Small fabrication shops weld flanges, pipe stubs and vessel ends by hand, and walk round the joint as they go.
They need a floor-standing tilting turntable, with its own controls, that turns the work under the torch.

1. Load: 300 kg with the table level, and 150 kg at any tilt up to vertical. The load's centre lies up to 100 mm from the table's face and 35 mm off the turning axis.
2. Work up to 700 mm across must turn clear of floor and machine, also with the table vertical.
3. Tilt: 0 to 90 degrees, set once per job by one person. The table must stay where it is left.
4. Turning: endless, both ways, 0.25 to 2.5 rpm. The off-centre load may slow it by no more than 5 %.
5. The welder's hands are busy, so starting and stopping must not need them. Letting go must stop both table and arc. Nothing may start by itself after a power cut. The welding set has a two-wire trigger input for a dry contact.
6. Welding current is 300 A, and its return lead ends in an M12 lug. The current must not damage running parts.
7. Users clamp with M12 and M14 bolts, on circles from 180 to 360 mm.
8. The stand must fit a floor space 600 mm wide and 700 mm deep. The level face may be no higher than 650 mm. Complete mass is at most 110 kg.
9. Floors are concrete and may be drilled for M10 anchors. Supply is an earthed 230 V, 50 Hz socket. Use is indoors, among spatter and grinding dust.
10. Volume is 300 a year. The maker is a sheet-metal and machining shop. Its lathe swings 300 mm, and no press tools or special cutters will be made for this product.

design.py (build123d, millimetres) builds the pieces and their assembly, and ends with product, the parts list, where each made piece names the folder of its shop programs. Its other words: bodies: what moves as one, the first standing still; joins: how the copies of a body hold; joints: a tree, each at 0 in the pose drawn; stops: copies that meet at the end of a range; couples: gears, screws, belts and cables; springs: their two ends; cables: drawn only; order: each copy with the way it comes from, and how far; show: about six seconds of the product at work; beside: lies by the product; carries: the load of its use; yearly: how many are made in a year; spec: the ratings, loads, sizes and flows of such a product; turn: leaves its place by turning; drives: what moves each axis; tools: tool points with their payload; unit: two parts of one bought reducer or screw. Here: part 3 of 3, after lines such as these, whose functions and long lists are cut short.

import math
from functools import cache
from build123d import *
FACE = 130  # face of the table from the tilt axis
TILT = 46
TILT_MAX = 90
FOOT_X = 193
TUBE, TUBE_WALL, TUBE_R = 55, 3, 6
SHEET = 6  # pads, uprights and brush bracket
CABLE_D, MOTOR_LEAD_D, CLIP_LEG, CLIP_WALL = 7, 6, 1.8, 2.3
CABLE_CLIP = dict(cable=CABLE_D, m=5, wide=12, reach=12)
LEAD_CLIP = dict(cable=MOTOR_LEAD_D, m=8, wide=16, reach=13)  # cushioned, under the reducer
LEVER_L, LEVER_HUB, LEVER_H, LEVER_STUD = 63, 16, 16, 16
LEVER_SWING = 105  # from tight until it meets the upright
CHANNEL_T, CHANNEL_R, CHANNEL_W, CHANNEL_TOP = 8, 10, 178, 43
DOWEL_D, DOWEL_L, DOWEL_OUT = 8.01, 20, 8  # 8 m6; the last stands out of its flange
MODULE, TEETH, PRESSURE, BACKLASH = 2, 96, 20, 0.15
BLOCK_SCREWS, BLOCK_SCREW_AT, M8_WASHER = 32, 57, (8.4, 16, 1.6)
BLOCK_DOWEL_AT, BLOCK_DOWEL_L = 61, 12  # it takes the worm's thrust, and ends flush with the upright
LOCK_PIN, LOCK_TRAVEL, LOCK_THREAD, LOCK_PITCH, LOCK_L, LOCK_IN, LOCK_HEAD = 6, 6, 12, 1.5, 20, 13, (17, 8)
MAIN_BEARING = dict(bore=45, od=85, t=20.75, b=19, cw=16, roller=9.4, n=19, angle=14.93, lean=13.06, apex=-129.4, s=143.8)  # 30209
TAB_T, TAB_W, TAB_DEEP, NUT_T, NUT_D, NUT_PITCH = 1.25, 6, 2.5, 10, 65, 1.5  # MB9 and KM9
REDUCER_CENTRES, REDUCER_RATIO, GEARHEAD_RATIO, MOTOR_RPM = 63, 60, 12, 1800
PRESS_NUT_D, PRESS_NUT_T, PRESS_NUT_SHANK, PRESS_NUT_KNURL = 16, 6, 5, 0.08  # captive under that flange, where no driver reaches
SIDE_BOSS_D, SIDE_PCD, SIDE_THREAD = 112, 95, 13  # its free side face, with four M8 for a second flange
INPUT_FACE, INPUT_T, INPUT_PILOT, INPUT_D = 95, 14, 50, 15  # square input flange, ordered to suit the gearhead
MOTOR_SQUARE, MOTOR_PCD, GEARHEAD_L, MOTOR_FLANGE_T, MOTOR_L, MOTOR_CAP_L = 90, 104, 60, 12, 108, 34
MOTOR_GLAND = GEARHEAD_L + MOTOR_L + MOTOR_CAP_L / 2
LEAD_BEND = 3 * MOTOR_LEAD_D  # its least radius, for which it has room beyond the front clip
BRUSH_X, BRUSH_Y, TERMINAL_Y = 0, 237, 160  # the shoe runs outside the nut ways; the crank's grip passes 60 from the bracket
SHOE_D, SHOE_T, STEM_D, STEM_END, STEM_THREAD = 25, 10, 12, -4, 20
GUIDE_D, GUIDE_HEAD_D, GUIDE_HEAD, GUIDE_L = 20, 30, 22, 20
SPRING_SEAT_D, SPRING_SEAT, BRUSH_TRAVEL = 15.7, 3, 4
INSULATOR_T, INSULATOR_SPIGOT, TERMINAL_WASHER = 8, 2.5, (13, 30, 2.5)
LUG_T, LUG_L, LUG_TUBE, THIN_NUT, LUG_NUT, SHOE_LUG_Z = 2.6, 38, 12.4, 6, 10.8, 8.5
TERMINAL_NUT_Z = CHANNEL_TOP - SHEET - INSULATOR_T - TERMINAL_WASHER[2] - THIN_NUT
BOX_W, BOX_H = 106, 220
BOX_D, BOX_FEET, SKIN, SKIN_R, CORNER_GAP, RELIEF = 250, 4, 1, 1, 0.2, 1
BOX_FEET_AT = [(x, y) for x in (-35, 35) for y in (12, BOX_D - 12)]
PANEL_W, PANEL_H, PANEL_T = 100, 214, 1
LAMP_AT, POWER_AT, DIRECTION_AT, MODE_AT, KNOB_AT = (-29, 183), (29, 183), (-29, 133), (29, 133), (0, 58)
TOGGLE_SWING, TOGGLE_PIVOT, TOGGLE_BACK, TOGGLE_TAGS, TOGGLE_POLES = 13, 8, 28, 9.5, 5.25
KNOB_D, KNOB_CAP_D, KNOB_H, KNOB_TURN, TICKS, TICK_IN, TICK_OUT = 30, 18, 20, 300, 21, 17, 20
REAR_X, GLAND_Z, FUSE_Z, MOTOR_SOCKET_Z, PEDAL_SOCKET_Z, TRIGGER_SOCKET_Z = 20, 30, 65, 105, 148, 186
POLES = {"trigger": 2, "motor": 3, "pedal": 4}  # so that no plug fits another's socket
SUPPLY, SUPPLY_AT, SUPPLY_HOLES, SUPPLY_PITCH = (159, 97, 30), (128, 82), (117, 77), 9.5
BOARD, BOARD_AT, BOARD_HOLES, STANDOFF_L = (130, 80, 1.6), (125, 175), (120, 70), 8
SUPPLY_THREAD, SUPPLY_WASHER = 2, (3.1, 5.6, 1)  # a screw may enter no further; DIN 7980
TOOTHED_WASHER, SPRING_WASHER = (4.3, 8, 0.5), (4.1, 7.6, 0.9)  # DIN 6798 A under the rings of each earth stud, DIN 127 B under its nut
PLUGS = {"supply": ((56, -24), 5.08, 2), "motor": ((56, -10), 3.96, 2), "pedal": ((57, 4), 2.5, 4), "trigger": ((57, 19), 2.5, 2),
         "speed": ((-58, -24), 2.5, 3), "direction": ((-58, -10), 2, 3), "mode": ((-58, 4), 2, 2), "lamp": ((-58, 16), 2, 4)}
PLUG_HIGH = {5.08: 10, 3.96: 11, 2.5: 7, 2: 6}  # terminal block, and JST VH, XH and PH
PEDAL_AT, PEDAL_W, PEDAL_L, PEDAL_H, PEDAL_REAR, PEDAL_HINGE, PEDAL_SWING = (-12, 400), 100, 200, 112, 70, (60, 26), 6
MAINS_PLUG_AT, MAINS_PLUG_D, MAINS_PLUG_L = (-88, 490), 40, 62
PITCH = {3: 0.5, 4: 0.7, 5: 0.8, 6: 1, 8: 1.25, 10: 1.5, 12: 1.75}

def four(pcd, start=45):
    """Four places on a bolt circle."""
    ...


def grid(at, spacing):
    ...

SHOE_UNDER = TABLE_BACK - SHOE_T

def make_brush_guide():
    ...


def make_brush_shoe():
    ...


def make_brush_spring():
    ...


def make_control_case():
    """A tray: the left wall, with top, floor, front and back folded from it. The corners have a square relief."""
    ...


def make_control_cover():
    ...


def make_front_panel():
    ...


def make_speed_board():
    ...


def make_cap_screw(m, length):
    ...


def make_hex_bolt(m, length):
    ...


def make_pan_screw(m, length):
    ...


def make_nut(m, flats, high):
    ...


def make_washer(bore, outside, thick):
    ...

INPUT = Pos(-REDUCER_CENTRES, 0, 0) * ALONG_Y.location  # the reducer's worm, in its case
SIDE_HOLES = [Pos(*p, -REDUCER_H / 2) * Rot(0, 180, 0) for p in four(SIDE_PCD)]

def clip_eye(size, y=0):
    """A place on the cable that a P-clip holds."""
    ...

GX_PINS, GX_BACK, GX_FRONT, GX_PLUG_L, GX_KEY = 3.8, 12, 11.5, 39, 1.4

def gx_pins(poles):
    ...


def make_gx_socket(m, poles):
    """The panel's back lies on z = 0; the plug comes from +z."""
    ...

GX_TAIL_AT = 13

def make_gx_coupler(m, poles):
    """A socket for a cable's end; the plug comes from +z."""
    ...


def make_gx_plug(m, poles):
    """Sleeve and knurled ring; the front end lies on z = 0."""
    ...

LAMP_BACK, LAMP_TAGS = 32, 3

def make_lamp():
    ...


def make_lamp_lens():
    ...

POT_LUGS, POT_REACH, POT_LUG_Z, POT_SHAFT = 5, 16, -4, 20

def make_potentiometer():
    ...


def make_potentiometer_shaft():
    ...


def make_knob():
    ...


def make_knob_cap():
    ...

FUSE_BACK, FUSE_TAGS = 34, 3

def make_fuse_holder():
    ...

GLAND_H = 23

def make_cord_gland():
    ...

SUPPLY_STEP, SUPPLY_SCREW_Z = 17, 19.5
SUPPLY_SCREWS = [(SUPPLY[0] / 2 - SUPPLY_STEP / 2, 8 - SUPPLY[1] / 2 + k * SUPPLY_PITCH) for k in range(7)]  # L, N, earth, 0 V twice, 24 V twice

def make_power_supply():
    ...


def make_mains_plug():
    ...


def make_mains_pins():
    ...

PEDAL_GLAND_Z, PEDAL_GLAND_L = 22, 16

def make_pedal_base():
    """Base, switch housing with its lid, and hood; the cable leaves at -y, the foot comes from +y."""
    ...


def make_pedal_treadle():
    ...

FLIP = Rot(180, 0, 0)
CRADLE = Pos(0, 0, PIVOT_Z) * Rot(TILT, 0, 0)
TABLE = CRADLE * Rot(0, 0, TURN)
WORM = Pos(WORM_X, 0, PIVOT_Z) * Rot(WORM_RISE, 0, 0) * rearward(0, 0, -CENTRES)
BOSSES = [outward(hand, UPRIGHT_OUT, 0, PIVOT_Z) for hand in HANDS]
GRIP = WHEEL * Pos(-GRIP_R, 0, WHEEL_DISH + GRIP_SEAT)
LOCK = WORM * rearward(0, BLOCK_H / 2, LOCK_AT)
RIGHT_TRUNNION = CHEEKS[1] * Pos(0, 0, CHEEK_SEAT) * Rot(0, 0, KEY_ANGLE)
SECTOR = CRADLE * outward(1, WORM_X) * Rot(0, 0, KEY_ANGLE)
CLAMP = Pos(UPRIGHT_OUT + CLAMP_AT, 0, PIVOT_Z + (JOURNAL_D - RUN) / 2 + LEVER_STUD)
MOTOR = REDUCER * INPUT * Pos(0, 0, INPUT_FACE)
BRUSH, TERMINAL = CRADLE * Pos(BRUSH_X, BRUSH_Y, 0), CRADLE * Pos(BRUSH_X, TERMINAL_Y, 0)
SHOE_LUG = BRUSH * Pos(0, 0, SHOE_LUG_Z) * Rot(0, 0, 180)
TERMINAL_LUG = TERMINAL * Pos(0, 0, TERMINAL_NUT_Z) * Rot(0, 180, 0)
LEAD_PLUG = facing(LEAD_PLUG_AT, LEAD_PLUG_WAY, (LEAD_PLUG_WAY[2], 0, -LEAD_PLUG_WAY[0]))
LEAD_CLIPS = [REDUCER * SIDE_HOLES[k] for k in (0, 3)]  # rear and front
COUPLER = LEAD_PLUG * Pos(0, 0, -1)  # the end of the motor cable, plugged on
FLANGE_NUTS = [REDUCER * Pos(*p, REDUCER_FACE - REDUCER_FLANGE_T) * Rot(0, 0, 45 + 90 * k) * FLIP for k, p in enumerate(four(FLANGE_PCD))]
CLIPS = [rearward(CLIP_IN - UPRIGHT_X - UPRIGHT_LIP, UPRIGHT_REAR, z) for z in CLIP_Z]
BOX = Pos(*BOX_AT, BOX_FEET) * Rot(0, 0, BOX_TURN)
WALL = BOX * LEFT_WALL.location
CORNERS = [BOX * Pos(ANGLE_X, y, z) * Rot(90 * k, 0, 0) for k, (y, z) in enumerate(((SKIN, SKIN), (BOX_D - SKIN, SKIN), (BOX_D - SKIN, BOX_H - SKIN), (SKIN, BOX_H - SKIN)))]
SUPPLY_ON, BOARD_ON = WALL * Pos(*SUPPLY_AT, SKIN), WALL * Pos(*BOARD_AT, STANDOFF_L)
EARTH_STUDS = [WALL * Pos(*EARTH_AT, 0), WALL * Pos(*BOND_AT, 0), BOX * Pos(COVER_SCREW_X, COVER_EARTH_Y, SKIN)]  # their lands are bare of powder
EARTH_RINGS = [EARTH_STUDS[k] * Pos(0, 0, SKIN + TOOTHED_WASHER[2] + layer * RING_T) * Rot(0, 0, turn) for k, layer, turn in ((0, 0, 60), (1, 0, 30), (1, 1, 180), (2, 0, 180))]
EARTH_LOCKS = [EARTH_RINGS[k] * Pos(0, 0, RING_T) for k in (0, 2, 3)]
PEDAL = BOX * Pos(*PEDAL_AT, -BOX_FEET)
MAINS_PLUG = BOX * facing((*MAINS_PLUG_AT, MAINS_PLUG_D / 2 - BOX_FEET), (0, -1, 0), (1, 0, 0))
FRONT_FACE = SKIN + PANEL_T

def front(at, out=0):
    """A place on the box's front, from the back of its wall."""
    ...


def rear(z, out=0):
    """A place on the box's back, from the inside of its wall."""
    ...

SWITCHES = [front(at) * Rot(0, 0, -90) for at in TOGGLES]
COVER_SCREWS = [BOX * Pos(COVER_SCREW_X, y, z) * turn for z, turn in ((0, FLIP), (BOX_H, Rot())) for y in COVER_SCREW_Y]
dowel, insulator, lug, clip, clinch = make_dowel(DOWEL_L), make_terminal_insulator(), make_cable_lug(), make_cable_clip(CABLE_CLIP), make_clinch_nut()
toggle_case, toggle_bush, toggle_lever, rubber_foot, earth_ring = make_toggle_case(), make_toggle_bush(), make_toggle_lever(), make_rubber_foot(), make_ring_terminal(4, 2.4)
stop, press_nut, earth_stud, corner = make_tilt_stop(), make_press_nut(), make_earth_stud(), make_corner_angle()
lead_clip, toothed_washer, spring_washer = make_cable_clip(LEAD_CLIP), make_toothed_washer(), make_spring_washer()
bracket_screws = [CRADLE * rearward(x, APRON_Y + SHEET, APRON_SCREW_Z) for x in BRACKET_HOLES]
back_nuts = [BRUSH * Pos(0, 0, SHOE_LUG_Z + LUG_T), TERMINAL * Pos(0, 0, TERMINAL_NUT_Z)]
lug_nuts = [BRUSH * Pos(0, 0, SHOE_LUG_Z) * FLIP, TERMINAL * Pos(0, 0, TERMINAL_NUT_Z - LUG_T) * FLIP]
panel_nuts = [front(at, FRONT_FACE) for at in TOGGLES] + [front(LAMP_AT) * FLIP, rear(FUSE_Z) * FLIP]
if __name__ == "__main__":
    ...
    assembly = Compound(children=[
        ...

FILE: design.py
        *[place * Pos(0, 0, M8_WASHER[2]) * make_cap_screw(8, 16) for place in bracket_screws],  # Bracket screw
        BRUSH * Pos(0, 0, CHANNEL_TOP) * make_brush_guide(),  # Brush guide-1
        BRUSH * Pos(0, 0, CHANNEL_TOP + GUIDE_HEAD) * make_brush_spring(),  # Brush spring-1
        BRUSH * make_brush_shoe(),  # Brush shoe-1
        *[TERMINAL * place * insulator for place in (Pos(0, 0, CHANNEL_TOP), Pos(0, 0, CHANNEL_TOP - SHEET) * FLIP)],  # Terminal insulator
        *[TERMINAL * Pos(0, 0, z) * make_washer(*TERMINAL_WASHER) for z in (CHANNEL_TOP + INSULATOR_T, TERMINAL_NUT_Z + THIN_NUT)],  # Terminal washer
        TERMINAL * Pos(0, 0, CHANNEL_TOP + INSULATOR_T + TERMINAL_WASHER[2]) * make_hex_bolt(12, 55),  # Return terminal-1
        *[place * make_nut(12, 18, THIN_NUT) for place in back_nuts],  # Terminal nut
        *[place * make_nut(12, 18, LUG_NUT) for place in lug_nuts],  # Lug nut
        *[place * lug for place in (SHOE_LUG, TERMINAL_LUG)],  # Braid lug
        LEAD_PLUG * make_gx_plug(16, POLES["motor"]),  # Lead plug-1
        COUPLER * make_gx_coupler(16, POLES["motor"]),  # Lead coupler-1
        *[place * lead_clip for place in LEAD_CLIPS],  # Lead clip
        *[place * Pos(0, 0, CLIP_LEG) * make_cap_screw(8, 12) for place in LEAD_CLIPS],  # Lead clip screw
        *[place * clip for place in CLIPS],  # Cable clip
        *[place * Pos(0, 0, CLIP_LEG) * make_pan_screw(5, 8) for place in CLIPS],  # Clip screw
        BOX * make_control_case(),  # Control case-1
        *[place * corner for place in CORNERS],  # Corner angle
        BOX * make_control_cover(),  # Control cover-1
        *[place * Pos(0, 0, -2 * SKIN) * FLIP * clinch for place in COVER_SCREWS],  # Cover nut
        *[place * make_pan_screw(4, 6) for place in COVER_SCREWS],  # Cover screw
        *[BOX * Pos(*p, 0) * rubber_foot for p in BOX_FEET_AT],  # Rubber foot
        front((0, 0), SKIN) * make_front_panel(),  # Front panel-1
        *[place * toggle_case for place in SWITCHES],  # Toggle case
        *[place * toggle_bush for place in SWITCHES],  # Toggle bush
        *[place * Pos(0, 0, TOGGLE_PIVOT) * Rot(0, TOGGLE_SWING, 0) * toggle_lever for place in SWITCHES],  # Toggle lever
        *[place * make_nut(12, 14, 2.5) for place in panel_nuts],  # Panel nut
        front(LAMP_AT, FRONT_FACE) * make_lamp(),  # Lamp-1
        front(LAMP_AT, FRONT_FACE) * make_lamp_lens(),  # Lamp lens-1
        front(KNOB_AT) * make_potentiometer(),  # Potentiometer-1
        front(KNOB_AT) * make_potentiometer_shaft(),  # Potentiometer shaft-1
        front(KNOB_AT, FRONT_FACE) * make_nut(7, 10, 2),  # Potentiometer nut-1
        front(KNOB_AT) * make_knob(),  # Knob-1
        front(KNOB_AT) * make_knob_cap(),  # Knob cap-1
        rear(FUSE_Z, SKIN) * make_fuse_holder(),  # Fuse holder-1
        rear(GLAND_Z, SKIN) * make_cord_gland(),  # Cord gland-1
        rear(GLAND_Z) * FLIP * make_nut(16, 22, 5),  # Gland nut-1
        rear(MOTOR_SOCKET_Z) * make_gx_socket(20, POLES["motor"]),  # Motor socket-1
        rear(MOTOR_SOCKET_Z, SKIN) * make_nut(20, 23, 2),  # Motor socket nut-1
        rear(MOTOR_SOCKET_Z, 1) * make_gx_plug(20, POLES["motor"]),  # Motor plug-1
        rear(PEDAL_SOCKET_Z) * make_gx_socket(16, POLES["pedal"]),  # Pedal socket-1
        rear(TRIGGER_SOCKET_Z) * make_gx_socket(16, POLES["trigger"]),  # Trigger socket-1
        *[rear(z, SKIN) * make_nut(16, 18, 2) for z in (PEDAL_SOCKET_Z, TRIGGER_SOCKET_Z)],  # Signal socket nut
        rear(PEDAL_SOCKET_Z, 1) * make_gx_plug(16, POLES["pedal"]),  # Pedal plug-1
        SUPPLY_ON * make_power_supply(),  # Power supply-1
        *[WALL * Pos(*p, 0) * FLIP * make_washer(*SUPPLY_WASHER) for p in grid(SUPPLY_AT, SUPPLY_HOLES)],  # Supply washer
        *[WALL * Pos(*p, -SUPPLY_WASHER[2]) * FLIP * make_pan_screw(3, 4) for p in grid(SUPPLY_AT, SUPPLY_HOLES)],  # Supply screw
        *[WALL * Pos(*p, 0) * make_washer(3, 4.2, STANDOFF_L) for p in grid(BOARD_AT, BOARD_HOLES)],  # Standoff
        BOARD_ON * make_speed_board(),  # Speed board-1
        *[BOARD_ON * Pos(*p, BOARD[2]) * make_pan_screw(3, 6) for p in grid((0, 0), BOARD_HOLES)],  # Board screw
        *[place * earth_stud for place in EARTH_STUDS],  # Earth stud
        *[place * Pos(0, 0, SKIN) * toothed_washer for place in EARTH_STUDS],  # Earth toothed washer
        *[place * earth_ring for place in EARTH_RINGS],  # Earth ring
        *[place * spring_washer for place in EARTH_LOCKS],  # Earth spring washer
        *[place * Pos(0, 0, SPRING_WASHER[2]) * make_nut(4, 7, 3.2) for place in EARTH_LOCKS],  # Earth nut
        MAINS_PLUG * make_mains_plug(),  # Mains plug-1
        MAINS_PLUG * make_mains_pins(),  # Mains pins-1
        PEDAL * make_pedal_base(),  # Pedal base-1
        PEDAL * make_pedal_treadle(),  # Pedal treadle-1
    ])


# ================================================================ product
def at(place, x=0, y=0, z=0):
    return [round(v, 3) for v in (place * Pos(x, y, z)).position]


def along(place, x=0, y=0, z=1):
    return [round(v, 5) for v in ((place * Pos(x, y, z)).position - place.position).normalized()]


def copies(name, *numbers):
    """The first so many copies of a piece, or those from one number to another."""
    first, last = (1, *numbers)[-2:]
    return [f"{name}-{k}" for k in range(first, last + 1)]


def ones(*names):
    return [f"{name}-1" for name in names]


def made(name, material, finish, *threads):
    return {name: {"folder": name.lower().replace(" ", "_"), "material": material, "finish": finish, **({"threads": list(threads)} if threads else {})}}


def bought(name, finish, material, grams, *threads, **more):
    return {"bought": name, "finish": finish, "material": material, "grams": grams, **({"threads": list(threads)} if threads else {}), **more}


def thread(male, d, pitch, start, end, place=Pos()):
    return {"male": male, "d": d, "pitch": pitch, "from": at(place, z=start), "to": at(place, z=end)}


def put(what, place=None, way=(0, 0, 1), travel=30):
    step = {"put": [what] if isinstance(what, str) else what}
    return step if place is None else {**step, "from": along(place, *way), "travel": travel}


def slid(what, place, *moves):
    return {**put(what), "path": [[b - a for a, b in zip(at(place), at(place, *move))] for move in moves]}


def each(name, places, way=(0, 0, 1), travel=30, first=1):
    return [put(f"{name}-{first + k}", place, way, travel) for k, place in enumerate(places)]


def group(name, *steps):
    return {"group": name, "steps": list(steps)}


def joint(kind, name, on, moves, place, axis=(0, 0, 1), **more):
    return {"name": name, "type": kind, "on": on, "moves": moves, "at": at(place), "axis": along(place, *axis), **more}


def cable(d, colour, *runs):
    """A run is a body, a place, and points with their directions in that place."""
    return {"d": d, "finish": colour, "through": [[body, at(place, *p), along(place, *way)] for body, place, *points in runs for p, way in points]}


def wire(d, colour, *points):
    return cable(d, f"{colour} plastic", ("frame", BOX, *points))


WORLD = Pos()
RIGHT, LEFT, BACK, FORE, RISE, FALL = (1, 0, 0), (-1, 0, 0), (0, 1, 0), (0, -1, 0), (0, 0, 1), (0, 0, -1)
S235, S355, C45 = "mild steel S235", "structural steel S355", "steel C45"
BLUE, BOX_BLUE, BLACK, BLACKENED = "#1173b8 paint", "#1d668c paint", "black paint", "blackened steel"
STEEL, BRASS, NICKEL = "steel", "brass C360", "chrome"
REDUCER_NAME = f"worm gear reducer size 63, {REDUCER_RATIO}:1, hollow shaft 25, output flange FA"
MOTOR_NAME = f"DC motor 24 V 120 W {MOTOR_RPM} rpm with planetary gearbox {GEARHEAD_RATIO}:1, frame 90"
MAIN_BEARING_NAME = "taper roller bearing 30209, 45 x 85 x 20.75"
FLOATING_NAME, THRUST_NAME = "sealed ball bearing 6202-2RS, 15 x 35 x 11", "sealed double-row angular contact ball bearing 3202-2RS, 15 x 35 x 15.9"
WHEEL_NAME, LEVER_NAME = "chromed spoked handwheel 140, bore 12 with keyway and revolving grip", "flat adjustable clamping lever M8 x 16 with brass tip, lever 63"
TOGGLE_NAME, LAMP_NAME = "two-pole on-off-on toggle switch with a 12 mm bush, 10 A 250 V", "pilot lamp M12, red LED, 24 V 0.4 W"
POT_NAME, KNOB_NAME = "potentiometer 10k linear, 16 mm, D shaft 6", "control knob 30 with cap, push-on for a 6 mm D shaft"
PLUG_NAME, PEDAL_NAME = "mains plug CEE 7/7, 16 A 250 V, with earth contacts", "foot switch with guard, momentary, sprung, 10 A 250 V"
LOCK_NAME = "indexing plunger with rest position and lock nut, M12 x 1.5 x 20, pin 6, stroke 6"
WHEEL_TURNS = -TEETH
TILT_TORQUE = 390  # N m, upright: 150 kg at 100 from the face, and the table itself

pieces = {
    **made("Foot", S235, BLUE), **made("Foot pad", S235, BLUE), **made("Left upright", S355, BLUE), **made("Right upright", S355, BLUE),
    **made("Tilt stop", S235, BLUE), **made("Tie rod", S235, BLACKENED), **made("Pivot boss", C45, BLACKENED),
    **made("Pivot bush", "phosphor bronze", "bronze"), **made("Pivot cap", S235, "zinc steel"), **made("Worm block", C45, BLACKENED),
    **made("Tilt worm", C45, STEEL), **made("Tilt sector", "ductile iron", BLACKENED),
    **made("Cradle channel", S235, BLACK), **made("Left cheek", S235, BLACK), **made("Right cheek", S235, BLACK),
    "Stop dog": {"folder": "tilt_stop", "material": S235, "finish": BLACK},
    **made("Left trunnion", C45, BLACKENED), **made("Right trunnion", C45, BLACKENED),
    **made("Bearing housing", S355, BLACKENED), **made("Spindle", C45, STEEL), **made("Bearing shield", "steel DC01", "zinc steel"),
    **made("Faceplate", S235, STEEL), **made("Brush bracket", S235, BLACK), **made("Brush guide", "phenolic laminate", "brown plastic"),
    **made("Terminal insulator", "phenolic laminate", "brown plastic"), **made("Brush shoe", "copper", "copper", thread(True, STEM_D, PITCH[STEM_D], STEM_END, STEM_THREAD)), **made("Brush spring", "spring steel", STEEL),
    **made("Control case", "steel DC01", BOX_BLUE), **made("Control cover", "steel DC01", BOX_BLUE), **made("Front panel", "PC", "white plastic"),
    **made("Corner angle", "steel DC01", BOX_BLUE), **made("Speed board", "FR4", "green plastic"),
    **{name: {"bought": size} for name, size in {
        "Boss screw": "ISO4762 M6x10", "Boss plug": "ISO4762 M8x10", "Block washer": "ISO7089 M8", "Bracket washer": "ISO7089 M8",
        "Handwheel screw": "ISO4762 M4x12", "Trunnion screw": "ISO4762 M8x16", "Sector screw": "ISO4026 M8x12",
        "Cap bolt": "ISO4017 M10x20", "Flange bolt": "ISO4762 M8x40", "Housing screw": "ISO4762 M8x20",
        "Motor screw": "ISO4762 M6x85", "Bracket screw": "ISO4762 M8x16", "Clip screw": "ISO7045 M5x8", "Lead clip screw": "ISO4762 M8x12",
        "Cover nut": "CLINCH M4", "Cover screw": "ISO7045 M4x6", "Rubber foot": "FOOT 12x4", "Supply screw": "ISO7045 M3x4",
        "Standoff": "STANDOFF M3x8", "Board screw": "ISO7045 M3x6", "Wiper screw": "ISO7045 M3x6", "Earth stud": "STUD M4x12", "Earth nut": "ISO4032 M4"}.items()},
    **{name: {"bought": size, "finish": "zinc steel"} for name, size in {"Rod screw": "ISO4762 M10x30", "Block screw": "ISO4762 M8x16", "Faceplate screw": "ISO4762 M8x25"}.items()},
    "Return terminal": {"bought": "ISO4017 M12x55", "finish": "brass", "material": BRASS},
    "Terminal nut": {"bought": "ISO4035 M12", "finish": "brass", "material": BRASS},
    "Lug nut": {"bought": "ISO4032 M12", "finish": "brass", "material": BRASS},
    **{name: bought(f"hardened dowel pin 8 m6 x {length}, ISO 8734", STEEL, "hardened steel", round(0.39 * length, 1))
       for name, length in (("Trunnion dowel", DOWEL_L), ("Spindle dowel", DOWEL_L), ("Block dowel", BLOCK_DOWEL_L))},
    "Rod washer": bought("large washer ISO 7093, 10.5 x 30 x 2.5", "zinc steel", STEEL, 12),
    "Terminal washer": bought("large washer 13 x 30 x 2.5", "brass", BRASS, 12),
    "Supply washer": bought("spring washer DIN 7980, 3.1 x 5.6 x 1", "zinc steel", STEEL, 0.1),
    "Earth toothed washer": bought("serrated lock washer M4, DIN 6798 A, 4.3 x 8 x 0.5", "zinc steel", "spring steel", 0.15),
    "Earth spring washer": bought("spring lock washer M4, DIN 127 B, 4.1 x 7.6 x 0.9", "zinc steel", "spring steel", 0.2),
    "Handwheel washer": bought("large washer 4.3 x 20 x 1.5", "zinc steel", STEEL, 3.4),
    "Handwheel key": bought("parallel key DIN 6885 A 4 x 4 x 18", STEEL, C45, 2.2),
    "Sector key": bought("parallel key DIN 6885 A 14 x 9 x 40", STEEL, C45, 37),
    "Spindle key": bought("parallel key DIN 6885 A 8 x 7 x 50", STEEL, C45, 21),
    "Clamp stud": bought(LEVER_NAME, BLACKENED, STEEL, 16, thread(True, 8, 1.25, 0, -LEVER_STUD)),
    "Clamp lever": bought(LEVER_NAME, "black plastic", "zinc", 45),
    "Tilt lock sleeve": bought(LOCK_NAME, "zinc steel", STEEL, 27, thread(True, LOCK_THREAD, LOCK_PITCH, -LOCK_IN, LOCK_L - LOCK_IN)),
    "Tilt lock nut": bought(LOCK_NAME, "zinc steel", STEEL, 8, thread(False, LOCK_THREAD, LOCK_PITCH, 0, THIN_NUT)),
    "Tilt lock pin": bought(LOCK_NAME, "black plastic", STEEL, 18),
    "Tooth wiper": bought("nylon strip brush 18 x 12 on a steel foot 31 x 12 x 2 with two 3.4 holes", "black plastic", "PA6", 7),
    "Front bearing outer ring": bought(FLOATING_NAME, "black rubber", "bearing steel 100Cr6", 31),
    "Front bearing inner ring": bought(FLOATING_NAME, STEEL, "bearing steel 100Cr6", 14),
    "Rear bearing outer ring": bought(THRUST_NAME, "black rubber", "bearing steel 100Cr6", 46),
    "Rear bearing inner ring": bought(THRUST_NAME, STEEL, "bearing steel 100Cr6", 20),
    "Bore circlip": bought("bore circlip DIN 472 35 x 1.5, groove 37 x 1.6", BLACKENED, "spring steel", 3.3, flexible=True),
    "Shaft circlip": bought("shaft circlip DIN 471 15 x 1.5, heavy type, groove 14.3 x 1.6", BLACKENED, "spring steel", 1.1, flexible=True),
    "Spindle bearing cup": bought(MAIN_BEARING_NAME, STEEL, "bearing steel 100Cr6", 150),
    "Spindle bearing cone": bought(MAIN_BEARING_NAME, STEEL, "bearing steel 100Cr6", 330),
    "Flange nut": bought("knurled press-in nut M8 for an 11 mm hole", "zinc steel", STEEL, 9, thread(False, 8, PITCH[8], PRESS_NUT_T, -PRESS_NUT_SHANK)),
    "Handwheel": bought(WHEEL_NAME, "chrome", "cast iron", 700),
    "Handwheel grip": bought(WHEEL_NAME, "chrome", STEEL, 85),
    "Tab washer": bought("tab washer MB9", STEEL, STEEL, 15),
    "Lock nut": bought("lock nut KM9, M45 x 1.5", STEEL, STEEL, 119, thread(False, MAIN_BEARING["bore"], NUT_PITCH, 0, -NUT_T)),

    "Reducer case": bought(REDUCER_NAME, "aluminium", "aluminium A380", 3500,
                           *[thread(False, 6, 1, INPUT_FACE, INPUT_FACE - INPUT_T, INPUT * Pos(*p, 0)) for p in four(MOTOR_PCD)],
                           *[thread(False, 8, PITCH[8], 0, -SIDE_THREAD, place) for place in SIDE_HOLES]),
    "Reducer cover": bought(REDUCER_NAME, "black rubber", STEEL, 40),
    "Reducer wheel": bought(REDUCER_NAME, STEEL, STEEL, 2300),
    "Reducer worm": bought(REDUCER_NAME, STEEL, STEEL, 850),
    "Gearhead": bought(MOTOR_NAME, "aluminium", "aluminium A380", 800),
    "Gearhead shaft": bought(MOTOR_NAME, STEEL, STEEL, 650),
    "Motor": bought(MOTOR_NAME, "#2b2b2e paint", STEEL, 1700),
    "Motor cap": bought(MOTOR_NAME, "aluminium", "aluminium A380", 300),
    "Motor rotor": bought(MOTOR_NAME, "copper", STEEL, 1100),
    "Braid lug": bought("tube cable lug 50 mm2, M12", "copper", "copper", 24),
    "Earth ring": bought("ring terminal M4, 1 mm2", "zinc steel", "copper", 0.8),
    "Cable clip": bought("P-clip 7 mm, M5", "black plastic", "PA6", 1.5),
    "Lead clip": bought("cushioned steel P-clip 6 mm, band 16 wide, M8", "black rubber", STEEL, 6),
    "Lead plug": bought("aviation cable plug M16, three poles, 7 A 125 V", NICKEL, "zinc", 18, thread(False, 16, 1, 3.5, 10.7)),
    "Lead coupler": bought("aviation in-line socket M16, three poles, 7 A 125 V", NICKEL, "zinc", 18, thread(True, 16, 1, 0, GX_FRONT)),
    "Pedal plug": bought("aviation cable plug M16, four poles, 5 A 125 V", NICKEL, "zinc", 18, thread(False, 16, 1, 3.5, 10.7)),
    "Motor plug": bought("aviation cable plug M20, three poles, 10 A 250 V", NICKEL, "zinc", 30, thread(False, 20, 1, 3.5, 10.7)),
    "Motor socket": bought("aviation panel socket M20, three poles, 10 A 250 V", NICKEL, "zinc", 14, thread(True, 20, 1, 0, GX_FRONT)),
    "Pedal socket": bought("aviation panel socket M16, four poles, 5 A 125 V", NICKEL, "zinc", 9, thread(True, 16, 1, 0, GX_FRONT)),
    "Trigger socket": bought("aviation panel socket M16, two poles, 7 A 125 V", NICKEL, "zinc", 9, thread(True, 16, 1, 0, GX_FRONT)),
    "Motor socket nut": bought("panel nut M20 x 1", NICKEL, BRASS, 2.4, thread(False, 20, 1, 0, 2)),
    "Signal socket nut": bought("panel nut M16 x 1", NICKEL, BRASS, 1.4, thread(False, 16, 1, 0, 2)),
    "Panel nut": bought("panel nut M12 x 1", NICKEL, BRASS, 1.2, thread(False, 12, 1, 0, 2.5)),
    "Potentiometer nut": bought("panel nut M7 x 0.75", NICKEL, BRASS, 0.8, thread(False, 7, 0.75, 0, 2)),
    "Gland nut": bought("gland lock nut M16 x 1.5", "black plastic", "PA6", 1.2, thread(False, 16, 1.5, 0, 5)),
    "Cord gland": bought("cable gland M16 x 1.5 with cord grip", "black plastic", "PA6", 6, thread(True, 16, 1.5, 0, -8)),
    "Toggle case": bought(TOGGLE_NAME, "black plastic", "bakelite", 17),
    "Toggle bush": bought(TOGGLE_NAME, NICKEL, BRASS, 7, thread(True, 12, 1, 0, 12)),
    "Toggle lever": bought(TOGGLE_NAME, NICKEL, BRASS, 5),
    "Lamp": bought(LAMP_NAME, NICKEL, BRASS, 9, thread(True, 12, 1, 0, -14)),
    "Lamp lens": bought(LAMP_NAME, "#d8202a plastic", "PC", 1),
    "Potentiometer": bought(POT_NAME, "zinc steel", STEEL, 6, thread(True, 7, 0.75, 0, 6.5)),
    "Potentiometer shaft": bought(POT_NAME, "aluminium", "aluminium 6061-T6", 1.5),
    "Knob": bought(KNOB_NAME, "black plastic", "ABS", 8),
    "Knob cap": bought(KNOB_NAME, "aluminium", "aluminium 1050-H14", 0.5),
    "Fuse holder": bought("panel fuse holder M12 with fuse 5 x 20, T 3.15 A 250 V", "black plastic", "bakelite", 7, thread(True, 12, 1, 0, -14)),
    "Power supply": bought("enclosed power supply 230 V to 24 V 6.5 A 150 W", "aluminium", "aluminium 5052-H32", 480,
                           *[thread(False, 3, 0.5, 0, SUPPLY_THREAD, Pos(*p, 0)) for p in grid((0, 0), SUPPLY_HOLES)]),
    "Mains plug": bought(PLUG_NAME, "black plastic", "PVC", 45),
    "Mains pins": bought(PLUG_NAME, NICKEL, BRASS, 6),
    "Pedal base": bought(PEDAL_NAME, "#4fb5bd paint", "aluminium A380", 750),
    "Pedal treadle": bought(PEDAL_NAME, "#4fb5bd paint", "aluminium A380", 170),
}

bodies = {
    "frame": ones("Left upright", "Right upright"),
    "cradle": ones("Cradle channel", "Left cheek", "Right cheek", "Left trunnion", "Right trunnion", "Sector key", "Tilt sector", "Sector screw",
                   "Bearing housing", "Reducer case", "Reducer cover", "Gearhead", "Motor", "Motor cap", "Brush bracket", "Brush guide", "Brush spring",
                   "Return terminal") + ["Terminal nut-2", "Lug nut-2", "Braid lug-2"]
    + [copy for name, count in (("Trunnion screw", 8), ("Pivot cap", 2), ("Cap bolt", 2), ("Spindle bearing cup", 2), ("Flange bolt", 4),
                                ("Motor screw", 4), ("Bracket screw", 2), ("Bracket washer", 2), ("Terminal insulator", 2), ("Stop dog", 2),
                                ("Trunnion dowel", 2), ("Flange nut", 4), ("Housing screw", 2), ("Terminal washer", 2), ("Lead clip", 2), ("Lead clip screw", 2))
       for copy in copies(name, count)],
    "table": ones("Faceplate", "Spindle", "Bearing shield", "Tab washer", "Lock nut", "Spindle key", "Reducer wheel", "Spindle dowel")
    + copies("Spindle bearing cone", 2) + copies("Faceplate screw", 4),
    "tilt worm": ones("Tilt worm", "Handwheel", "Handwheel key", "Handwheel washer", "Handwheel screw", "Front bearing inner ring", "Rear bearing inner ring", "Shaft circlip"),
    "grip": ones("Handwheel grip"),
    "lock": ones("Tilt lock pin"),
    "lead": ones("Lead plug", "Lead coupler"),
    "reducer worm": ones("Reducer worm", "Gearhead shaft"),
    "rotor": ones("Motor rotor"),
    "brush": ones("Brush shoe", "Braid lug", "Terminal nut", "Lug nut"),
    "clamp": ones("Clamp stud", "Clamp lever"),
    "knob": ones("Potentiometer shaft", "Knob", "Knob cap"),
    "power toggle": ["Toggle lever-1"],
    "direction toggle": ["Toggle lever-2"],
    "mode toggle": ["Toggle lever-3"],
    "treadle": ones("Pedal treadle"),
}

# The screws of caps, sector, handwheel and motor, which turn or shake, are set with medium threadlocker. Bearings, bushes and the tilt mesh are packed with grease.
joins = [
    *[[f"Foot pad-{k + 1}", f"Foot-{k // 2 + 1}", "weld"] for k in range(4)],
    ["Left upright-1", "Foot-1", "weld"], ["Right upright-1", "Foot-2", "weld"], ["Tilt stop-1", "Left upright-1", "weld"],
    ["Left cheek-1", "Cradle channel-1", "weld"], ["Right cheek-1", "Cradle channel-1", "weld"],
    *[[dog, "Left cheek-1", "weld"] for dog in copies("Stop dog", 2)],
    *[[angle, "Control case-1", "weld"] for angle in copies("Corner angle", 4)],  # three spots a leg
    *[[f"Pivot bush-{k}", f"Pivot boss-{k}", "press"] for k in (1, 2)],
    *[[f"{ring}-{k}", f"{seat}-1", "press"] for k in (1, 2)
      for ring, seat in (("Spindle bearing cup", "Bearing housing"), ("Spindle bearing cone", "Spindle"), ("Trunnion dowel", "Right trunnion"))],
    *[[ring, "Tilt worm-1", "press"] for ring in ones("Front bearing inner ring", "Rear bearing inner ring")],
    ["Block dowel-1", "Worm block-1", "press"], *[[nut, "Reducer case-1", "press"] for nut in copies("Flange nut", 4)],
    ["Spindle dowel-1", "Spindle-1", "press"], ["Brush guide-1", "Brush bracket-1", "press"],
    *[[nut, "Control cover-1", "press"] for nut in copies("Cover nut", 4) + ["Earth stud-3"]],
    *[[stud, "Control case-1", "press"] for stud in copies("Standoff", 4) + copies("Earth stud", 2)],
    *[[foot, "Control case-1", "glue"] for foot in copies("Rubber foot", 4)],
    ["Knob-1", "Potentiometer shaft-1", "press"],
]

# The worm holds the tilt, within 0.1 degree of backlash; the clamp, with about 15 N m, only keeps a light load from rocking in it.
# The lock pin keeps shaken teeth from creeping; it is pulled before the handwheel turns.
RELEASED = {"clamp": 90, "lock": LOCK_TRAVEL}
joints = [
    joint("hinge", "tilt", "frame", "cradle", CRADLE, RIGHT, range=[-TILT, TILT_MAX - TILT], after=RELEASED, holds_by=["Tilt worm-1", "Tilt sector-1"]),
    joint("hinge", "turn", "cradle", "table", CRADLE),
    joint("hinge", "handwheel", "frame", "tilt worm", WORM, range=[WHEEL_TURNS * (TILT_MAX - TILT), -WHEEL_TURNS * TILT], after=RELEASED),
    joint("hinge", "grip", "tilt worm", "grip", GRIP),
    joint("hinge", "lead", "cradle", "lead", LEAD_CLIPS[1] * Pos(*clip_eye(LEAD_CLIP, -LEAD_CLIP["wide"] / 2 - LEAD_BEND)), LEFT, slack=True),
    joint("hinge", "reducer worm", "cradle", "reducer worm", MOTOR),
    joint("hinge", "rotor", "cradle", "rotor", MOTOR),
    joint("slide", "brush", "cradle", "brush", BRUSH, range=[-BRUSH_TRAVEL, 0]),
    joint("screw", "clamp", "frame", "clamp", CLAMP, range=[0, LEVER_SWING], pitch=PITCH[8]),
    joint("slide", "lock", "frame", "lock", LOCK, range=[0, LOCK_TRAVEL], holds_by=["Tilt lock pin-1", "Tilt lock sleeve-1"]),
    joint("hinge", "speed", "frame", "knob", front(KNOB_AT), range=[-KNOB_TURN / 2, KNOB_TURN / 2], holds_by=["Potentiometer shaft-1", "Potentiometer-1"]),
    *[joint("hinge", name, "frame", f"{name} toggle", SWITCHES[k] * Pos(0, 0, TOGGLE_PIVOT), BACK, range=[-2 * TOGGLE_SWING, 0], holds_by=[f"Toggle lever-{k + 1}", f"Toggle bush-{k + 1}"])
      for k, name in enumerate(("power", "direction", "mode"))],
    joint("hinge", "pedal", "frame", "treadle", PEDAL * Pos(0, *PEDAL_HINGE), LEFT, range=[0, PEDAL_SWING], holds_by=["Pedal treadle-1", "Pedal base-1"]),
]


def side_frame(hand):
    k, side, boss = (hand + 3) // 2, "Right" if hand > 0 else "Left", BOSSES[hand > 0]
    return group(f"{side} frame", put(f"Foot-{k}"), put(copies("Foot pad", 2 * k - 1, 2 * k), WORLD, FALL), put(f"{side} upright-1", WORLD),
                 *[put("Tilt stop-1", WORLD, RIGHT)] * (hand < 0),
                 group(f"{side} pivot", put(f"Pivot boss-{k}"), put(f"Pivot bush-{k}", boss, FALL, 40)),
                 put(f"@{side} pivot", boss), put(copies("Boss screw", 4 * k - 3, 4 * k), boss))


order = [
    side_frame(-1), put("@Left frame"),
    put(copies("Tie rod", 2), WORLD, RIGHT), put(copies("Rod washer", 2), WORLD, LEFT), put(copies("Rod screw", 2), WORLD, LEFT, 40),
    group("cradle",
          put("Cradle channel-1"), put("Left cheek-1", WORLD, LEFT), put("Right cheek-1", WORLD, RIGHT), put(copies("Stop dog", 2), WORLD, LEFT),
          put("Left trunnion-1", WORLD, LEFT), put(copies("Trunnion screw", 4), WORLD, LEFT),
          group("trunnion", put("Right trunnion-1"), put(copies("Trunnion dowel", 2), WORLD, LEFT)),
          put("@trunnion", WORLD, RIGHT), put(copies("Trunnion screw", 5, 8), WORLD, RIGHT, 100),
          put("Sector key-1", RIGHT_TRUNNION, RIGHT), put("Tilt sector-1", WORLD, RIGHT, 100),
          group("headstock",
                put("Bearing housing-1"), put("Spindle bearing cup-1", CRADLE), put("Spindle bearing cup-2", CRADLE, FALL),
                group("spindle", put("Spindle-1"), put("Spindle dowel-1", CRADLE), put("Bearing shield-1", CRADLE, FALL, 200), put("Spindle bearing cone-1", CRADLE, FALL, 200)),
                put("@spindle", CRADLE, RISE, 200), put("Spindle bearing cone-2", CRADLE, FALL, 150), put("Tab washer-1", CRADLE, FALL, 130),
                put("Lock nut-1", CRADLE, FALL, 130), put("Spindle key-1", TABLE, RIGHT)),
          put("@headstock", CRADLE, RISE, 150), put(copies("Housing screw", 2), CRADLE),
          group("reducer", put(ones("Reducer case", "Reducer cover", "Reducer wheel", "Reducer worm")),
                *[slid(f"Flange nut-{k + 1}", place, (0, 0, 6), (70, 0, 6)) for k, place in enumerate(FLANGE_NUTS)]),
          put("@reducer", CRADLE, FALL, 150),
          put(copies("Flange bolt", 4), CRADLE, RISE, 50),
          put(ones("Gearhead", "Gearhead shaft", "Motor", "Motor cap", "Motor rotor"), MOTOR, RISE, 40), put(copies("Motor screw", 4), MOTOR, RISE, 90),
          put(copies("Lead clip", 2), CRADLE, FALL), put(copies("Lead clip screw", 2), CRADLE, FALL),
          group("brush gear",
                put("Brush bracket-1"), put("Brush guide-1", CRADLE), put("Brush spring-1", CRADLE), put("Brush shoe-1", CRADLE, RISE, 100),
                put("Terminal nut-1", CRADLE, FALL), put("Braid lug-1", CRADLE, FALL), put("Lug nut-1", CRADLE, FALL),
                put("Terminal insulator-1", CRADLE), put("Terminal insulator-2", CRADLE, FALL), put("Terminal washer-1", CRADLE),
                put("Return terminal-1", CRADLE, RISE, 60), put("Terminal washer-2", CRADLE, FALL, 40),
                put("Terminal nut-2", CRADLE, FALL, 40), put("Braid lug-2", CRADLE, FALL), put("Lug nut-2", CRADLE, FALL)),
          put("@brush gear", CRADLE, BACK), put(copies("Bracket washer", 2), CRADLE, BACK, 20), put(copies("Bracket screw", 2), CRADLE, BACK, 20)),
    put("@cradle", WORLD, RIGHT, 60),
    side_frame(1), put("@Right frame", WORLD, RIGHT, 60),
    put(copies("Rod washer", 3, 4), WORLD, RIGHT), put(copies("Rod screw", 3, 4), WORLD, RIGHT, 40),
    *each("Pivot cap", BOSSES), *each("Cap bolt", BOSSES),
    group("worm", put("Worm block-1"), put(ones("Rear bearing outer ring", "Rear bearing inner ring"), WORM, FALL, 150), put("Bore circlip-1", WORM, FALL, 135),
          group("worm shaft", put("Tilt worm-1"), put(ones("Front bearing outer ring", "Front bearing inner ring"), WORM, FALL)),
          put("@worm shaft", WORM, FALL, 290), put("Shaft circlip-1", WORM, RISE, 150), put("Handwheel key-1", WORM, RIGHT),
          put(ones("Tilt lock sleeve", "Tilt lock nut", "Tilt lock pin"), WORM, BACK),
          put(copies("Tooth wiper", 2), WORM, FORE), put(copies("Wiper screw", 4), WORM, FORE)),
    # The block swings about the dowel within the play of its screws: that sets the mesh, and later takes up its wear
    put("@worm", WORM, BACK, 60), put("Block dowel-1", WORLD, RIGHT), put(copies("Block washer", 4), WORLD, RIGHT), put(copies("Block screw", 4), WORLD, RIGHT),
    put("Sector screw-1", SECTOR, RIGHT),
    put(ones("Handwheel", "Handwheel grip"), WORM), put("Handwheel washer-1", WORM), put("Handwheel screw-1", WORM),
    put(ones("Clamp stud", "Clamp lever"), WORLD), put("Boss plug-1", WORLD),
    put(copies("Cable clip", 2), WORLD, BACK), put(copies("Clip screw", 2), WORLD, BACK),
    put("Faceplate-1", CRADLE), put(copies("Faceplate screw", 4), CRADLE, RISE, 40),
    put("Lead plug-1", LEAD_PLUG, FALL), put("Lead coupler-1", LEAD_PLUG, FALL),
    group("box",
          put("Control case-1"), *each("Corner angle", CORNERS, (0, 1, 1)),
          put(copies("Standoff", 4) + copies("Earth stud", 2), BOX, LEFT), put(copies("Rubber foot", 4), BOX, FALL),
          *[put(f"Earth {part}", BOX, RIGHT) for part in ("toothed washer-1", "ring-1", "spring washer-1", "nut-1", "toothed washer-2", "ring-2", "ring-3", "spring washer-2", "nut-2")],
          put("Front panel-1", BOX, FORE),
          *[slid([f"Toggle {part}-{k + 1}" for part in ("case", "bush", "lever")], place, (0, 0, -13), (-4.5, 0, -18), (0, 110, -40)) for k, place in enumerate(SWITCHES)],
          *[slid(f"Panel nut-{k + 1}", place, (0, 0, 11), (4.5, 0, 18)) for k, place in enumerate(SWITCHES)],
          put(ones("Lamp", "Lamp lens"), BOX, FORE, 40), put("Panel nut-4", BOX, BACK, 32),
          put(ones("Potentiometer", "Potentiometer shaft"), BOX, BACK, 22), put("Potentiometer nut-1", BOX, FORE), put(ones("Knob", "Knob cap"), BOX, FORE),
          put("Fuse holder-1", BOX, BACK, 40), put("Panel nut-5", BOX, FORE, 36), put("Cord gland-1", BOX, BACK), put("Gland nut-1", BOX, FORE),
          put(ones("Motor socket", "Pedal socket", "Trigger socket"), BOX, FORE), put(["Motor socket nut-1"] + copies("Signal socket nut", 2), BOX, BACK),
          put("Power supply-1", BOX, RIGHT, 110), put(copies("Supply washer", 4), BOX, LEFT), put(copies("Supply screw", 4), BOX, LEFT),
          put("Speed board-1", BOX, RIGHT, 110), put(copies("Board screw", 4), BOX, RIGHT),
          group("cover", put("Control cover-1"), put(copies("Cover nut", 2), BOX), put(copies("Cover nut", 3, 4), BOX, FALL),
                put("Earth stud-3", BOX, FALL), *[put(f"Earth {part}", BOX) for part in ("toothed washer-3", "ring-4", "spring washer-3", "nut-3")]),
          put("@cover", BOX, RIGHT), *each("Cover screw", COVER_SCREWS)),
    put("@box", WORLD, RISE), put(ones("Motor plug", "Pedal plug"), BOX, BACK),
    put(ones("Pedal base", "Pedal treadle"), WORLD), put(ones("Mains plug", "Mains pins"), WORLD),
]


def tag(toggle, row, pole):
    """A tag of a toggle, in the box: rows -1 to 1 from the top, poles -1 and 1 from the left."""
    return toggle[0] + pole * TOGGLE_POLES, SKIN + TOGGLE_BACK, toggle[1] - row * TOGGLE_TAGS


def board_pin(plug, k):
    """The mouth of a connector's pin, in the box; -1 is the last one."""
    (u, v), step, pins = PLUGS[plug]
    return STANDOFF_L + BOARD[2] + PLUG_HIGH[step] - BOX_W / 2, BOARD_AT[0] + u, BOARD_AT[1] + v + k % pins * step


def supply_screw(k):
    return SKIN + SUPPLY_SCREW_Z - BOX_W / 2, SUPPLY_AT[0] + SUPPLY_SCREWS[k][0], SUPPLY_AT[1] + SUPPLY_SCREWS[k][1]


def socket_pin(plug, z, k):
    u, v = gx_pins(POLES[plug])[k]
    return REAR_X + u, BOX_D - SKIN - GX_BACK, z - v


def to_board(d, colour, plug, k, *points):
    """A wire that comes down on a pin of the board."""
    x, y, z = board_pin(plug, k)
    return wire(d, colour, *points, ((x + 8, y, z), LEFT), ((x, y, z), LEFT))


def through_clip(body, clip, size):
    return body, clip, *[(clip_eye(size, side * size["wide"] / 2), FORE) for side in (1, -1)]


POWER_WIRE, SIGNAL_WIRE = 2.4, 1.4
CORD_END = (REAR_X, BOX_D - 12, GLAND_Z)
FUSE_Y, PLUG_IN, PLUG_OUT = BOX_D - FUSE_BACK, BOX_D + GX_PLUG_L - 20, BOX_D + GX_PLUG_L + 5
BESIDE_BOX, BESIDE_FOOT = BOX_W / 2 + CABLE_D, -FOOT_X - TUBE / 2 - CABLE_D
BRAID_Z = (SHOE_LUG_Z + TERMINAL_NUT_Z) / 2

# Mains, 230 V 1.5 A: plug, cord, fuse, two-pole power toggle, supply. Earth goes to the case's first stud, and from its second on to the supply and the cover.
# 24 V 6.5 A, from the supply: speed board, with the lamp and the relay coils. 12 V 25 mA, from the board's regulator: ramp, comparators, gate and knob.
# Motor, 24 V, held to 4.7 A: the board's shunt, two 30 A relays and MOSFET, motor socket, motor cable, and the plug of the motor's own lead.
# At rest the relays brake it through 2.7 ohms, at 6.4 A at most; each closes only after about 0.4 s, so a reversal starts from standstill.
# A 10 A relay bridges that resistor while the motor runs forward.
# The stand is not earthed, so no welding current takes the mains earth.
# Pedal, behind a 0.2 A resettable fuse: the table turns only while it is held down, through the direction toggle (forward, off, backward); nothing latches.
# After power-up the board blocks both direction relays until it has seen the pedal open.
# Mode toggle: weld, where the trigger socket's dry contact closes only while a direction relay feeds the motor; in its other places jog, without the welder.
# Letting the pedal go stops table and welder together, as do the direction toggle's middle and the power toggle. There is no stop button, brake, encoder or fan.
# Two trimmers on the board set the slowest speed and the load compensation, 0.5 to 1.4 ohms, which is matched to the motor so that 75 N m slow the table by under 5 %.
# The mains tags wear insulated receptacles and the supply its terminal cover, so the trimmers are set with the box open; neither is drawn
# The motor's lead lies in two clips under the reducer, and bends freely beyond the front one.
# Welding return, 300 A: faceplate, shoe, braid, terminal. The welder's lug goes under that terminal's outer nut.
cables = [
    cable(CABLE_D, "black rubber", ("frame", MAINS_PLUG, ((0, 0, 50), RISE), ((0, 0, MAINS_PLUG_L + 5), RISE)),
          ("frame", BOX, ((-70, 360, 0), (1, -2, 0)), ((-5, 320, 8), (1, -1, 0.4)), ((REAR_X, BOX_D + GLAND_H + 4, GLAND_Z), FORE), (CORD_END, FORE))),
    wire(POWER_WIRE, "brown", (CORD_END, FORE), ((22, 202, 44), RISE), ((REAR_X + FUSE_TAGS, FUSE_Y, FUSE_Z), BACK)),
    wire(POWER_WIRE, "brown", ((REAR_X - FUSE_TAGS, FUSE_Y, FUSE_Z), FORE), ((36, 120, 125), (0, -1, 1)), (tag(POWER_AT, 0, 1), FORE)),
    wire(POWER_WIRE, "blue", (CORD_END, FORE), ((28, 125, 115), (0, -1, 1)), (tag(POWER_AT, 0, -1), FORE)),
    wire(POWER_WIRE, "brown", (tag(POWER_AT, 1, 1), BACK), ((30, 105, 105), (0, 1, -1)), (supply_screw(0), LEFT)),
    wire(POWER_WIRE, "blue", (tag(POWER_AT, 1, -1), BACK), ((20, 110, 110), (0, 1, -1)), (supply_screw(1), LEFT)),
    cable(POWER_WIRE, "green plastic", ("frame", BOX, (CORD_END, FORE), ((2, 218, 26), LEFT), ((-16, 236, 44), RISE), ((-34, 242, 58), LEFT)),
          ("frame", EARTH_RINGS[0], ((17, 0, 1.9), LEFT), ((10, 0, 1.9), LEFT))),
    cable(POWER_WIRE, "green plastic", ("frame", EARTH_RINGS[1], ((10, 0, 1.9), RIGHT), ((15, 0, 1.9), RIGHT)),
          ("frame", BOX, ((-36, 221, 34), (1, 0, 1)), ((-14, 209, 60.5), FORE), (supply_screw(2), LEFT))),
    cable(POWER_WIRE, "green plastic", ("frame", EARTH_RINGS[2], ((10, 0, 1.9), RIGHT), ((17, 0, 1.9), RIGHT)),
          ("frame", BOX, ((-34, 130, 12), FORE), ((-14, 100, 8), RIGHT), ((4, 130, 6), BACK), ((8, 172, 5), BACK)),
          ("frame", EARTH_RINGS[3], ((17, 0, 1.9), LEFT), ((10, 0, 1.9), LEFT))),
    to_board(POWER_WIRE, "red", "supply", 0, (supply_screw(6), RIGHT), ((-6, 192, 125), RISE)),
    to_board(POWER_WIRE, "black", "supply", 1, (supply_screw(4), RIGHT), ((4, 192, 120), RISE)),
    *[to_board(POWER_WIRE, colour, "motor", k, (socket_pin("motor", MOTOR_SOCKET_Z, k), FORE), ((14 + 6 * k, 202, 135), RISE)) for k, colour in enumerate(("red", "black"))],
    *[to_board(SIGNAL_WIRE, colour, plug, -k, (socket_pin(plug, z, k), FORE))
      for plug, z, colour in (("pedal", PEDAL_SOCKET_Z, "yellow"), ("trigger", TRIGGER_SOCKET_Z, "white")) for k in (0, 1)],
    *[to_board(SIGNAL_WIRE, "orange", "speed", k, (((k - 1) * POT_LUGS, SKIN - POT_LUG_Z, KNOB_AT[1] + POT_REACH), RISE), ((2 * k, 40, 125), (0, 1, 1))) for k in range(3)],
    *[to_board(SIGNAL_WIRE, "grey", "direction", k, (tag(DIRECTION_AT, 1 - k, 1), BACK), ((-8 + 2 * k, 55, 150), RISE)) for k in range(3)],
    *[to_board(SIGNAL_WIRE, "yellow", "mode", k, (tag(MODE_AT, 1 - k, -1), BACK), ((12 + 2 * k, 58, 160), RISE)) for k in range(2)],
    *[to_board(SIGNAL_WIRE, "red", "lamp", -k, ((LAMP_AT[0] + (2 * k - 1) * LAMP_TAGS, LAMP_BACK - PANEL_T, LAMP_AT[1]), BACK), ((-16 + 2 * k, 58, 191), BACK)) for k in range(2)],
    cable(CABLE_D, "black rubber", ("frame", PEDAL, ((0, 0, PEDAL_GLAND_Z), FORE), ((0, -PEDAL_GLAND_L - 4, PEDAL_GLAND_Z), FORE)),
          ("frame", BOX, ((-5, 342, 80), RISE), ((REAR_X, PLUG_OUT, PEDAL_SOCKET_Z), FORE), ((REAR_X, PLUG_IN, PEDAL_SOCKET_Z), FORE))),
    cable(CABLE_D, "black rubber",
          ("frame", BOX, ((REAR_X, PLUG_IN, MOTOR_SOCKET_Z), BACK), ((REAR_X, PLUG_OUT, MOTOR_SOCKET_Z), BACK), ((34, 335, 55), (0.4, 0, -1)),
           ((BESIDE_BOX, 285, 0), FORE), ((BESIDE_BOX, 120, 0), FORE)),
          ("frame", WORLD, ((-275, -135, 4), RIGHT), ((BESIDE_FOOT, -85, 4), BACK), ((BESIDE_FOOT, 130, 4), BACK), ((BESIDE_FOOT, 184, 60), RISE)),
          *[through_clip("frame", clip, CABLE_CLIP) for clip in CLIPS[::-1]],
          ("frame", WORLD, ((-212, 208, 228), BACK), ((-210, 232, 195), FALL), ((-205, 228, 115), FALL), ((-160, 190, 76), (0.7, -1, 0)), ((-120, 125, 90), (0.7, -1, 0.1)),
           ((-10, 30, 104), (1, -0.8, 0.6))),
          ("cradle", COUPLER, ((0, 0, -GX_PLUG_L - 15), RISE)),
          ("lead", COUPLER, ((0, 0, GX_TAIL_AT - GX_PLUG_L - 2), RISE), ((0, 0, GX_TAIL_AT - GX_PLUG_L + 20), RISE))),
    cable(9.6, "copper", ("brush", SHOE_LUG, ((LUG_L - 16, 0, LUG_TUBE / 2), RIGHT), ((LUG_L + 2, 0, LUG_TUBE / 2), RIGHT)),
          ("cradle", CRADLE, ((BRUSH_X - LUG_L - 40, (BRUSH_Y + TERMINAL_Y) / 2, BRAID_Z), FORE)),
          ("cradle", TERMINAL_LUG, ((LUG_L + 2, 0, LUG_TUBE / 2), LEFT), ((LUG_L - 16, 0, LUG_TUBE / 2), LEFT))),
    cable(MOTOR_LEAD_D, "black rubber", ("cradle", MOTOR, ((-40, 0, MOTOR_GLAND), LEFT), ((-62, 0, MOTOR_GLAND), LEFT), ((-92, 22, MOTOR_GLAND - 22), (0, 1, -1))),
          ("cradle", CRADLE, ((-90, 200, -112), (1, -0.7, 0)), ((15, 130, -112), (1, -0.9, 0)), ((45, 75, -108), (0.1, -1, 0.1))),
          *[through_clip("cradle", clip, LEAD_CLIP) for clip in LEAD_CLIPS],
          ("lead", LEAD_PLUG, ((0, 0, GX_PLUG_L + 2), FALL), ((0, 0, GX_PLUG_L - 20), FALL))),
]

product = {
    "name": "Tilting welding positioner",
    "yearly": 300,
    "pieces": pieces,
    "bodies": bodies,
    "joins": joins,
    "joints": joints,
    "stops": [{"joint": "tilt", "at": end, "between": [dog, "Tilt stop-1"]} for end, dog in zip((-TILT, TILT_MAX - TILT), copies("Stop dog", 2))]
    + [{"joint": "clamp", "at": LEVER_SWING, "between": ["Clamp lever-1", "Right upright-1"]}]
    + [{"joint": "brush", "at": end, "between": ["Brush shoe-1", other]} for end, other in ((-BRUSH_TRAVEL, "Brush guide-1"), (0, "Faceplate-1"))],
    "springs": [{"copy": "Brush spring-1", "from": ["cradle", at(BRUSH, z=CHANNEL_TOP + GUIDE_HEAD)], "to": ["brush", at(BRUSH, z=SHOE_UNDER)]}],
    "couples": [
        {"follows": "tilt", "drive": "handwheel", "ratio": 1 / WHEEL_TURNS, "between": ["Tilt sector-1", "Tilt worm-1"]},
        {"follows": "reducer worm", "drive": "turn", "ratio": REDUCER_RATIO, "between": ["Reducer worm-1", "Reducer wheel-1"], "unit": True},
        {"follows": "rotor", "drive": "reducer worm", "ratio": GEARHEAD_RATIO, "between": ["Motor rotor-1", "Gearhead shaft-1"], "unit": True},
    ],
    # At 6.3 A the motor would give 0.61 N m; x 720 x 0.37 is 160 N m at the table. The board's limit of 4.7 A keeps it to the reducer's rating of 120 N m.
    "drives": [{"joint": "turn", "by": ["Motor-1", "Motor rotor-1"], "rated": 120, "peak": 120, "speed": 6 * MOTOR_RPM / GEARHEAD_RATIO / REDUCER_RATIO, "brake": False}],
    "tools": [{"on": "Faceplate-1", "at": at(CRADLE, z=FACE), "payload_kg": 300}],
    "cables": cables,
    "order": order,
    "show": [
        {"move": {**RELEASED, "power": -2 * TOGGLE_SWING}, "light": True, "seconds": 0.5},
        {"move": {"handwheel": -WHEEL_TURNS * TILT}, "seconds": 1.2},
        {"move": {"pedal": PEDAL_SWING, "speed": -90}, "seconds": 0.3},
        {"move": {"turn": 180}, "seconds": 1.2, "steady": True},
        {"move": {"handwheel": WHEEL_TURNS * (TILT_MAX - TILT)}, "seconds": 1.8},
        {"move": {"clamp": 0, "lock": 0}, "seconds": 0.3},
        {"move": {"turn": 360}, "seconds": 1.2, "steady": True},
    ],
    "carries": [{"on": ["Faceplate-1"], "newtons": 2940}],
    "beside": ones("Control case"),
    "spec": {"grams": 95000, "volts": 230, "watts": 175,
             "work": [{"drive": "handwheel", "by": "arm", "out": "tilt", "travel": TILT_MAX, "newtons": 1000 * TILT_TORQUE}],
             "loads": [{"joint": "tilt", "newton_metres": TILT_TORQUE}, {"joint": "turn", "newton_metres": 75},
                       {"on": "Faceplate-1", "newtons": 1470, "way": [0, 0, -1], "at": at(CRADLE, x=35, z=FACE + 100)}]},
}
